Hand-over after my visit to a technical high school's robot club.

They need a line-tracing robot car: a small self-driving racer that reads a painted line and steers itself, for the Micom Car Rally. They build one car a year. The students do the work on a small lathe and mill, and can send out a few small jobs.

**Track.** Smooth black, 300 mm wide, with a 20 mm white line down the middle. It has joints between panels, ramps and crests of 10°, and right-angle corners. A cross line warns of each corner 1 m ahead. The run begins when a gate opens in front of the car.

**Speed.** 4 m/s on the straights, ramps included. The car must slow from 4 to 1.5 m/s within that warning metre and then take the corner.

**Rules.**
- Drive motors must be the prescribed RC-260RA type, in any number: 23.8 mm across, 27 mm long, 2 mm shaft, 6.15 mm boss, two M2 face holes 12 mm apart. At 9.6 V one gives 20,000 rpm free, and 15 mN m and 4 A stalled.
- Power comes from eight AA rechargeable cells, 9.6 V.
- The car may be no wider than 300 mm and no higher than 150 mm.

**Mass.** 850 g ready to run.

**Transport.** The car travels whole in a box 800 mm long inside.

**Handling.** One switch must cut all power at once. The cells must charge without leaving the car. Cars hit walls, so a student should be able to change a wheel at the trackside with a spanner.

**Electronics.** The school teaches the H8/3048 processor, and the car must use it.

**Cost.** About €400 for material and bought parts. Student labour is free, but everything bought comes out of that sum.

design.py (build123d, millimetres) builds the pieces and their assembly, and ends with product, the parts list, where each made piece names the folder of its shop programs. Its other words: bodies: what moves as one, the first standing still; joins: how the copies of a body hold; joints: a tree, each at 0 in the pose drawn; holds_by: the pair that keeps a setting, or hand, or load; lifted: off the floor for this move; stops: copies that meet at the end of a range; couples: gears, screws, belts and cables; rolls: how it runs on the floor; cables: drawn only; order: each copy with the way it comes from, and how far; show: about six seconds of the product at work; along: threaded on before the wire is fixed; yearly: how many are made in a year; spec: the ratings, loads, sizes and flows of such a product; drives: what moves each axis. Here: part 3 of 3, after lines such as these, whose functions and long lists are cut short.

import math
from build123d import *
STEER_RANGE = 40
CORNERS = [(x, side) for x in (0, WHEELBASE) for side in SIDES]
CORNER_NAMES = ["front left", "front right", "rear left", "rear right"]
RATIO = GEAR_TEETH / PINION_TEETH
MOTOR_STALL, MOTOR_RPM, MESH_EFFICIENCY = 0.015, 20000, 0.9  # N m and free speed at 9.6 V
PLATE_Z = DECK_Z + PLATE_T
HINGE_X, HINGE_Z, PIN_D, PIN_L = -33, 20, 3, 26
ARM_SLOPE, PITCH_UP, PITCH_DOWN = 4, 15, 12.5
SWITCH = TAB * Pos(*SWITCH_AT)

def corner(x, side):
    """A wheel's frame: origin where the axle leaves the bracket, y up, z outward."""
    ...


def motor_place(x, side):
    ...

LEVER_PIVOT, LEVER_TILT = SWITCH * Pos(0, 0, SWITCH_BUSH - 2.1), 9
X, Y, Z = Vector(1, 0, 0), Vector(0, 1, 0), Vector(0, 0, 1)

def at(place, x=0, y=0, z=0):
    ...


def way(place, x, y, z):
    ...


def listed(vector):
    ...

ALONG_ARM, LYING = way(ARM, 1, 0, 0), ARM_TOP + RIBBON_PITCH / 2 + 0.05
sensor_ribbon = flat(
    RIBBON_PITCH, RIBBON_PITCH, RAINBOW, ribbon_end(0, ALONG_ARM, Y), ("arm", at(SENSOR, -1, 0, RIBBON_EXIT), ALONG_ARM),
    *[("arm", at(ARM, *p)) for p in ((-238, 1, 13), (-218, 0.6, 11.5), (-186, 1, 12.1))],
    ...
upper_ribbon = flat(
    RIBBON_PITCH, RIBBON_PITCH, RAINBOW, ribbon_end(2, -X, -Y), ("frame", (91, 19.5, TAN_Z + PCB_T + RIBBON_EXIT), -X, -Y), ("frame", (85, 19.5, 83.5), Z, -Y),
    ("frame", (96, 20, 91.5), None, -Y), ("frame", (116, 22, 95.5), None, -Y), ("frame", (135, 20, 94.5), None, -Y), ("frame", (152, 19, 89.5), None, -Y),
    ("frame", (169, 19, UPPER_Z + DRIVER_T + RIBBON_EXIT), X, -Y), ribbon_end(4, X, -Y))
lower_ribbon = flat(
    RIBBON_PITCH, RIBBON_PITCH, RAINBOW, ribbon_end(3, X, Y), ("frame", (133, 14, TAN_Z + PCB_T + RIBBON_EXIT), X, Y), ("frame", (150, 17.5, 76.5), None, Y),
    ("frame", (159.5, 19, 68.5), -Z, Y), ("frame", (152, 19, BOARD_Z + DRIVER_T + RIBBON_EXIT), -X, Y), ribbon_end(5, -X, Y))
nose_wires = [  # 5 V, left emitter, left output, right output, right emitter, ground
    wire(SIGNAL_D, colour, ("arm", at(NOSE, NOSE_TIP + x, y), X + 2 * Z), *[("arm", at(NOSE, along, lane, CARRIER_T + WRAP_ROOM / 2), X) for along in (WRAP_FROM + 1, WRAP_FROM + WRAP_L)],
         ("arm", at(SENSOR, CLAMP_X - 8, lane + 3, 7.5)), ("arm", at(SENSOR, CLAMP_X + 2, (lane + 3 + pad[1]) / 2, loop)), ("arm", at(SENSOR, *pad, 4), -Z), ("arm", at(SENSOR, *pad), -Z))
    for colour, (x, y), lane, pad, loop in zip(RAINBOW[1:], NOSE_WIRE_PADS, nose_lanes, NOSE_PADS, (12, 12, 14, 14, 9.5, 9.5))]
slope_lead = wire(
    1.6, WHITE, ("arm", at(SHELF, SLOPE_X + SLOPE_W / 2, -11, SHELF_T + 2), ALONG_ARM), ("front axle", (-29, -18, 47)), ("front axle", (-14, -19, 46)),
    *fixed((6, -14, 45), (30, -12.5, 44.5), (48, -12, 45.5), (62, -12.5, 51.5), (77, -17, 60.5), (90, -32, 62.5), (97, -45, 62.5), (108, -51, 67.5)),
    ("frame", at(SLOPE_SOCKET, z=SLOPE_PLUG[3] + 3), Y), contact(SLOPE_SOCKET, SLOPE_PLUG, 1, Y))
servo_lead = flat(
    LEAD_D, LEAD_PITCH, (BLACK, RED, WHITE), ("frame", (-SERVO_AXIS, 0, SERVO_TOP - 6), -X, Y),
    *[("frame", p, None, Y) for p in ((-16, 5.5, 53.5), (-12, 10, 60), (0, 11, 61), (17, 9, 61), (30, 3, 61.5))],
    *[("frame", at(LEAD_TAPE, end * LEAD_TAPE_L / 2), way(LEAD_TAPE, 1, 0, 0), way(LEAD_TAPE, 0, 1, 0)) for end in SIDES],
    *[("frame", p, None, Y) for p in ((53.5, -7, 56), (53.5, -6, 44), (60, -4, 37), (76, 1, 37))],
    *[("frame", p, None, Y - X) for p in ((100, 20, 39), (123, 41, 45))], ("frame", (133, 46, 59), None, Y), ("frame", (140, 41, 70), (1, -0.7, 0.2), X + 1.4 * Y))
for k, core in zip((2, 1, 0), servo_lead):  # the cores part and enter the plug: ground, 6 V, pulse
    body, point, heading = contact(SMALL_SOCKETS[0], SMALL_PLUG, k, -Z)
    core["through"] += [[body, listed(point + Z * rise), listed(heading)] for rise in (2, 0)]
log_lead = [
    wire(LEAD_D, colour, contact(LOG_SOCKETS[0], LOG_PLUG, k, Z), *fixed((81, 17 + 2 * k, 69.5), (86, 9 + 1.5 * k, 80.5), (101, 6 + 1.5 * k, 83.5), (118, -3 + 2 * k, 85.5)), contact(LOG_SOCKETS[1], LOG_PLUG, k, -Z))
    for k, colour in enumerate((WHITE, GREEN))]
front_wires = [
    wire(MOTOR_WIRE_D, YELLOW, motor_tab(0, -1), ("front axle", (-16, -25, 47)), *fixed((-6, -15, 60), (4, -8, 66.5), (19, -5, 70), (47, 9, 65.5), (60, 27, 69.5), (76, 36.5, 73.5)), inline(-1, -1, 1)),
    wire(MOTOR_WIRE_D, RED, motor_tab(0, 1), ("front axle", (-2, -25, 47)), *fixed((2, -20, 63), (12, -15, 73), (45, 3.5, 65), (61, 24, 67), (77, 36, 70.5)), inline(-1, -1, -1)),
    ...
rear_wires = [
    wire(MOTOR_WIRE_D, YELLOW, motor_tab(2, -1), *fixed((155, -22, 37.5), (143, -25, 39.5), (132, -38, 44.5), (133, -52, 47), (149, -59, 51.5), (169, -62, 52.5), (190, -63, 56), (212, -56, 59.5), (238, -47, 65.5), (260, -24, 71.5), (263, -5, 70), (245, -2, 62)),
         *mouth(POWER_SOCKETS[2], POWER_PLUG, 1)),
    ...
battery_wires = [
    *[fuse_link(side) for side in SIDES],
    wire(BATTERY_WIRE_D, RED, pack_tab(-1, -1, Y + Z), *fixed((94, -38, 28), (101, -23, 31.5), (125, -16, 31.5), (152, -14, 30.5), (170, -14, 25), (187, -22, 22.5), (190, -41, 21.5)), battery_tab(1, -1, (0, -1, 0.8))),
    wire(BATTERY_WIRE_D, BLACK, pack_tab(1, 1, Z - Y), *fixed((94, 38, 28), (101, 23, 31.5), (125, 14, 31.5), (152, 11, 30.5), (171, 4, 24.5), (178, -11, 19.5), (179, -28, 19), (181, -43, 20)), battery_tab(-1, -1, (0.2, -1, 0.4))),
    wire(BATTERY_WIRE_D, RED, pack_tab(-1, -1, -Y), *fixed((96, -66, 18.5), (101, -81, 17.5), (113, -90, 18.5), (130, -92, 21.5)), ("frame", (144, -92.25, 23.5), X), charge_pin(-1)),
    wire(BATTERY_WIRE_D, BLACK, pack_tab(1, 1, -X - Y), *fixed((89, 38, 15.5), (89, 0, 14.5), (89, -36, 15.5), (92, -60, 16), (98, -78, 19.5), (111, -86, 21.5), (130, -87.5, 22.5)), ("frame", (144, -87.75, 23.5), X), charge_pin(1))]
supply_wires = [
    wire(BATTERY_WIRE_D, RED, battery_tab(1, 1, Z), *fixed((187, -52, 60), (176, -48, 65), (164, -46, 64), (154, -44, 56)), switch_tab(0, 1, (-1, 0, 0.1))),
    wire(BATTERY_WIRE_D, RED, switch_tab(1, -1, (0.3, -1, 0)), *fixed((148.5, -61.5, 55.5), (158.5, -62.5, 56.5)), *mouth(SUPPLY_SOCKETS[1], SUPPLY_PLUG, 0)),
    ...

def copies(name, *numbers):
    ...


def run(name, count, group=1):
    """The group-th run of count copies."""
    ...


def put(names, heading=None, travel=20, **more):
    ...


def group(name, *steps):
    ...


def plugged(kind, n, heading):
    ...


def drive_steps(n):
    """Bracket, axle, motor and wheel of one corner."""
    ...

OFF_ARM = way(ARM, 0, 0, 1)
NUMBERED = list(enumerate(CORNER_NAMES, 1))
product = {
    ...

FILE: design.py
    "joints": [
        {"name": "steering", "type": "hinge", "on": "frame", "moves": "front axle", "at": [0, 0, PLATE_Z], "axis": [0, 0, 1], "range": [-STEER_RANGE, STEER_RANGE]},
        {"name": "arm pitch", "type": "hinge", "on": "front axle", "moves": "arm", "at": [HINGE_X, 0, HINGE_Z], "axis": [0, 1, 0], "range": [-PITCH_DOWN, PITCH_UP], "holds_by": "load", "lifted": True},
        *[{"name": f"{where} {part}", "type": "hinge", "on": "front axle" if x == 0 else "frame", "moves": f"{where} {part}", "at": listed(at(place(x, side))), "axis": [0, -1, 0]}
          for where, (x, side) in zip(CORNER_NAMES, CORNERS) for part, place in (("wheel", corner), ("rotor", motor_place))],
        {"name": "power switch", "type": "hinge", "on": "frame", "moves": "switch lever", "at": listed(at(LEVER_PIVOT)), "axis": listed(way(SWITCH, 0, -1, 0)), "range": [0, 2 * LEVER_TILT],
         "holds_by": ["Toggle lever-1", "Toggle bush-1"]}],
    "stops": [{"joint": "arm pitch", "at": end, "between": ["Root fitting-1", "Centre plate-1"]} for end in (-PITCH_DOWN, PITCH_UP)],
    "couples": [{"follows": f"{where} rotor", "drive": f"{where} wheel", "ratio": -RATIO, "between": [f"Pinion-{n}", f"Wheel gear-{n}"]} for n, where in NUMBERED],
    "drives": [
        {"joint": "steering", "by": ["Servo-1", "Servo output-1"], "rated": 0.33, "peak": 1.0, "speed": 500},
        *[{"joint": f"{where} wheel", "by": [f"Motor-{n}", f"Motor shaft-{n}"], "rated": round(MOTOR_STALL * RATIO * MESH_EFFICIENCY / 4, 3),
           "peak": round(MOTOR_STALL * RATIO * MESH_EFFICIENCY, 3), "speed": round(6 * MOTOR_RPM / RATIO)} for n, where in NUMBERED]],
    "rolls": {"along": [-1, 0, 0], "wheels": [[f"{where} wheel", f"Tread-{n}"] for n, where in NUMBERED]},
    # Rails:
    #   9.6 V: two 4.8 V NiMH packs in series through the 15 A fuse; the loose lead charges them. Every wire up to a board's own fuse is 18 AWG.
    #     Packs and wiring have 0.27 ohm: with all four motors and the servo stalled they give 13 A at 6.1 V, and each wheel 0.06 N m.
    #     The tyres slip at 0.044 N m, where the rail stands at 7 V; the controller measures the rail and holds the duty back below that.
    #   Switched 9.6 V: the toggle switch is the stop switch and cuts everything. One pole feeds the upper driver, the other the lower driver and the controller, 9 A at most.
    #   Each driver has a 10 A fuse, a low-dropout 5 V at 0.1 A for its logic, and a step-down converter for a servo: 6 V at 2 A, with 2 W of loss at stall and 0.6 W at rated torque.
    #   Logic 5 V, 0.25 A: the controller's 1 A fuse, 0.5 A slide switch, hold-up diode and capacitors, and a low-dropout regulator that needs 5.7 V of the rail.
    #     It feeds the interface board, the line sensors and the slope sensor; a supervisor resets the processor under 4.6 V.
    # Loads and inputs:
    #   Front motors, 4 A each: the upper driver's two bridges, by red and yellow 22 AWG pairs through the in-line plug. A bridge brakes at zero duty.
    #   Rear motors, 4 A each: the lower driver's two bridges, by red and yellow 22 AWG pairs.
    #   Steering servo, with its own potentiometer: the lower driver's servo plug, by its three-wire lead.
    #   Eight line sensors: the long ribbon to the interface board's buffer and its pull-ups. Six are under the sensor board; two sit on the nose, with six wires to the sensor board.
    #   Slope sensor: white three-core lead to the interface board; its cores end as one in the plug
    #   Run log memory: green and white pair to the controller.
    #   Drivers' commands and start buttons: one short ribbon each from the interface board, which stands on the controller's stacking socket.
    #   Battery, motor, log and servo plugs are of four different sizes; the servo's and the slope sensor's have the same order: signal, plus, ground.
    #   Wires are soldered to packs, motors, switch, nose, fuse holder and T plug, which parts the battery from the car; their shrink sleeves aren't drawn
    "cables": [*sensor_ribbon, *upper_ribbon, *lower_ribbon, *nose_wires, slope_lead, *servo_lead, *log_lead, *front_wires, *rear_wires, *battery_wires, *supply_wires],
    "order": [
        put("Chassis-1"), *drive_steps(3), *drive_steps(4),
        put("Riser-1", Z),
        group("spine", put("Spine-1"), put(run("Spine dowel", 2), -Z), put(["Servo-1", "Servo output-1"], Z, 35), put(run("Servo washer", 4), Z, 30), put(run("Servo screw", 4), Z, 35), put(run("Servo nut", 4), -Z, 15)),
        put("@spine", Z, 30), put(run("Spine bolt", 4), -Z, 30), put(run("Spine nut", 4), Z),
        group("front axle", put("Axle beam-1"), put("Centre plate-1", Z), put(run("Block dowel", 2), Z), put("Servo horn-1", Z), put(run("Horn screw", 2), -Z),
              group("hinge", put("Root fitting-1"), put("Hinge pin-1", -Y, 30), put("Hinge block-1", -Y), put("Hinge block-2", Y)),
              put("@hinge", Z), put(run("Block screw", 2), -Z, 25), put(run("Block nut", 2), Z), *drive_steps(1), *drive_steps(2)),
        put("@front axle", -Z, 50), put("Spline screw-1", -Z),
        put(run("Front post", 2) + run("Base post", 4) + run("Tail post", 2), Z), put(run("Post screw", 8), -Z), put(run("Pack stop", 4), Z), put(run("Stop screw", 4), -Z),
        group("left pack", put("Cell pack-1"), put("Pack tape-1", Z - Y)), put("@left pack", -Y, 60),
        group("right pack", put("Cell pack-2"), put("Pack tape-2", Z + Y)), put("@right pack", Y, 60),
        put("Pack strap-1", in_place="wound"), put("Battery plug-1", Z, 30), put("Fuse holder-1", Z), put("Pack fuse-1", Z),
        group("controller", put("Controller board-1"), put("Stack socket-1", Z), put(["Log socket-1", "Supply side socket-2"], Z), put(run("Interface post", 3), Z), put(run("Interface nut", 3), -Z)),
        put("@controller", Z, 30), put(run("Controller screw", 3), Z),
        group("lower driver", put("Driver board-1"), plugged("Ribbon", 6, Z), put([*run("Power side socket", 2), "Supply side socket-1", "Small socket-1"], Z), put("Guard foot-1", Z), put("Guard nut-1", -Z)),
        put("@lower driver", Z, 30), put("Driver screw-1", Z), put(run("Stack post", 4), Z),
        group("interface", put("Interface board-1"), put("Stack header-1", -Z), *[plugged("Ribbon", n, Z) for n in (2, 3, 4)], put(["Log socket-2", "Slope socket-1"], Z)),
        put("@interface", Z, 30), put(run("Interface screw", 2), Z),
        group("switch", put(["Toggle switch-1", "Toggle bush-1", "Toggle lever-1"]), put("Switch tab-1", Z, 25), put("Switch nut-1", Z, 25)), put("@switch", Z, 30), put("Tab screw-1", Z),
        group("upper driver", put("Driver board-2"), plugged("Ribbon", 5, Z), put([*run("Power socket", 2), "Supply socket-1", "Small socket-2"], Z)),
        put("@upper driver", Z, 30), put(copies("Driver screw", 2, 3, 4, 5), Z), put("Guard post-1", Z), put("Guard screw-1", Z),
        group("arm", put("Sensor board-1"), put("Board tape-1", OFF_ARM), plugged("Ribbon", 1, OFF_ARM), put(run("Skid", 2), -ALONG_ARM),
              group("nose", put("Nose carrier-1"), put("Nose board-1", -Z), put(run("Nose skid", 2), -Z), put("Nose tape-1", in_place="wound")),
              put("@nose", OFF_ARM), put("Nose clamp-1", OFF_ARM), put(run("Clamp screw", 2), -OFF_ARM),
              put("Arm-1", OFF_ARM), put(run("Sensor screw", 2), OFF_ARM), put(run("Sensor nut", 2), -OFF_ARM)),
        put("@arm", OFF_ARM), put("Arm screw-1", OFF_ARM), put(run("Shelf post", 2), OFF_ARM), put("Sensor shelf-1", OFF_ARM), put(run("Shelf screw", 2), OFF_ARM), put("Slope sensor-1", OFF_ARM),
        put([*run("Power plug", 2), "Supply plug-1", *run("Log plug", 2), "Small plug-1"], Z), put(run("Power plug", 2, 2), X, 30), put([*copies("Supply plug", 2, 3), "Slope plug-1"], -Y),
        put("Arm tape-1", OFF_ARM), put("Servo tape-1", Z), put("Lead tape-1", in_place="wound"), put("Inline plug-1", Y), put("Charge plug-1", -Z)],
    "show": [
        {"move": {"power switch": 2 * LEVER_TILT}, "seconds": 0.4}, {"light": True, "seconds": 0.3},
        {"move": {"roll": 120}, "seconds": 1}, {"move": {"roll": 220, "steering": 35}, "seconds": 1}, {"move": {"roll": 360, "steering": -35}, "seconds": 1.4},
        {"move": {"roll": 460, "steering": 0}, "seconds": 0.9}, {"move": {"roll": 520, "arm pitch": 10}, "seconds": 0.7}, {"move": {"roll": 580, "arm pitch": 0}, "seconds": 0.7}],
    "spec": {"grams": 954,  # estimated; the brief asks for 850
             "size": [666, 247, 117], "volts": 9.6},
}
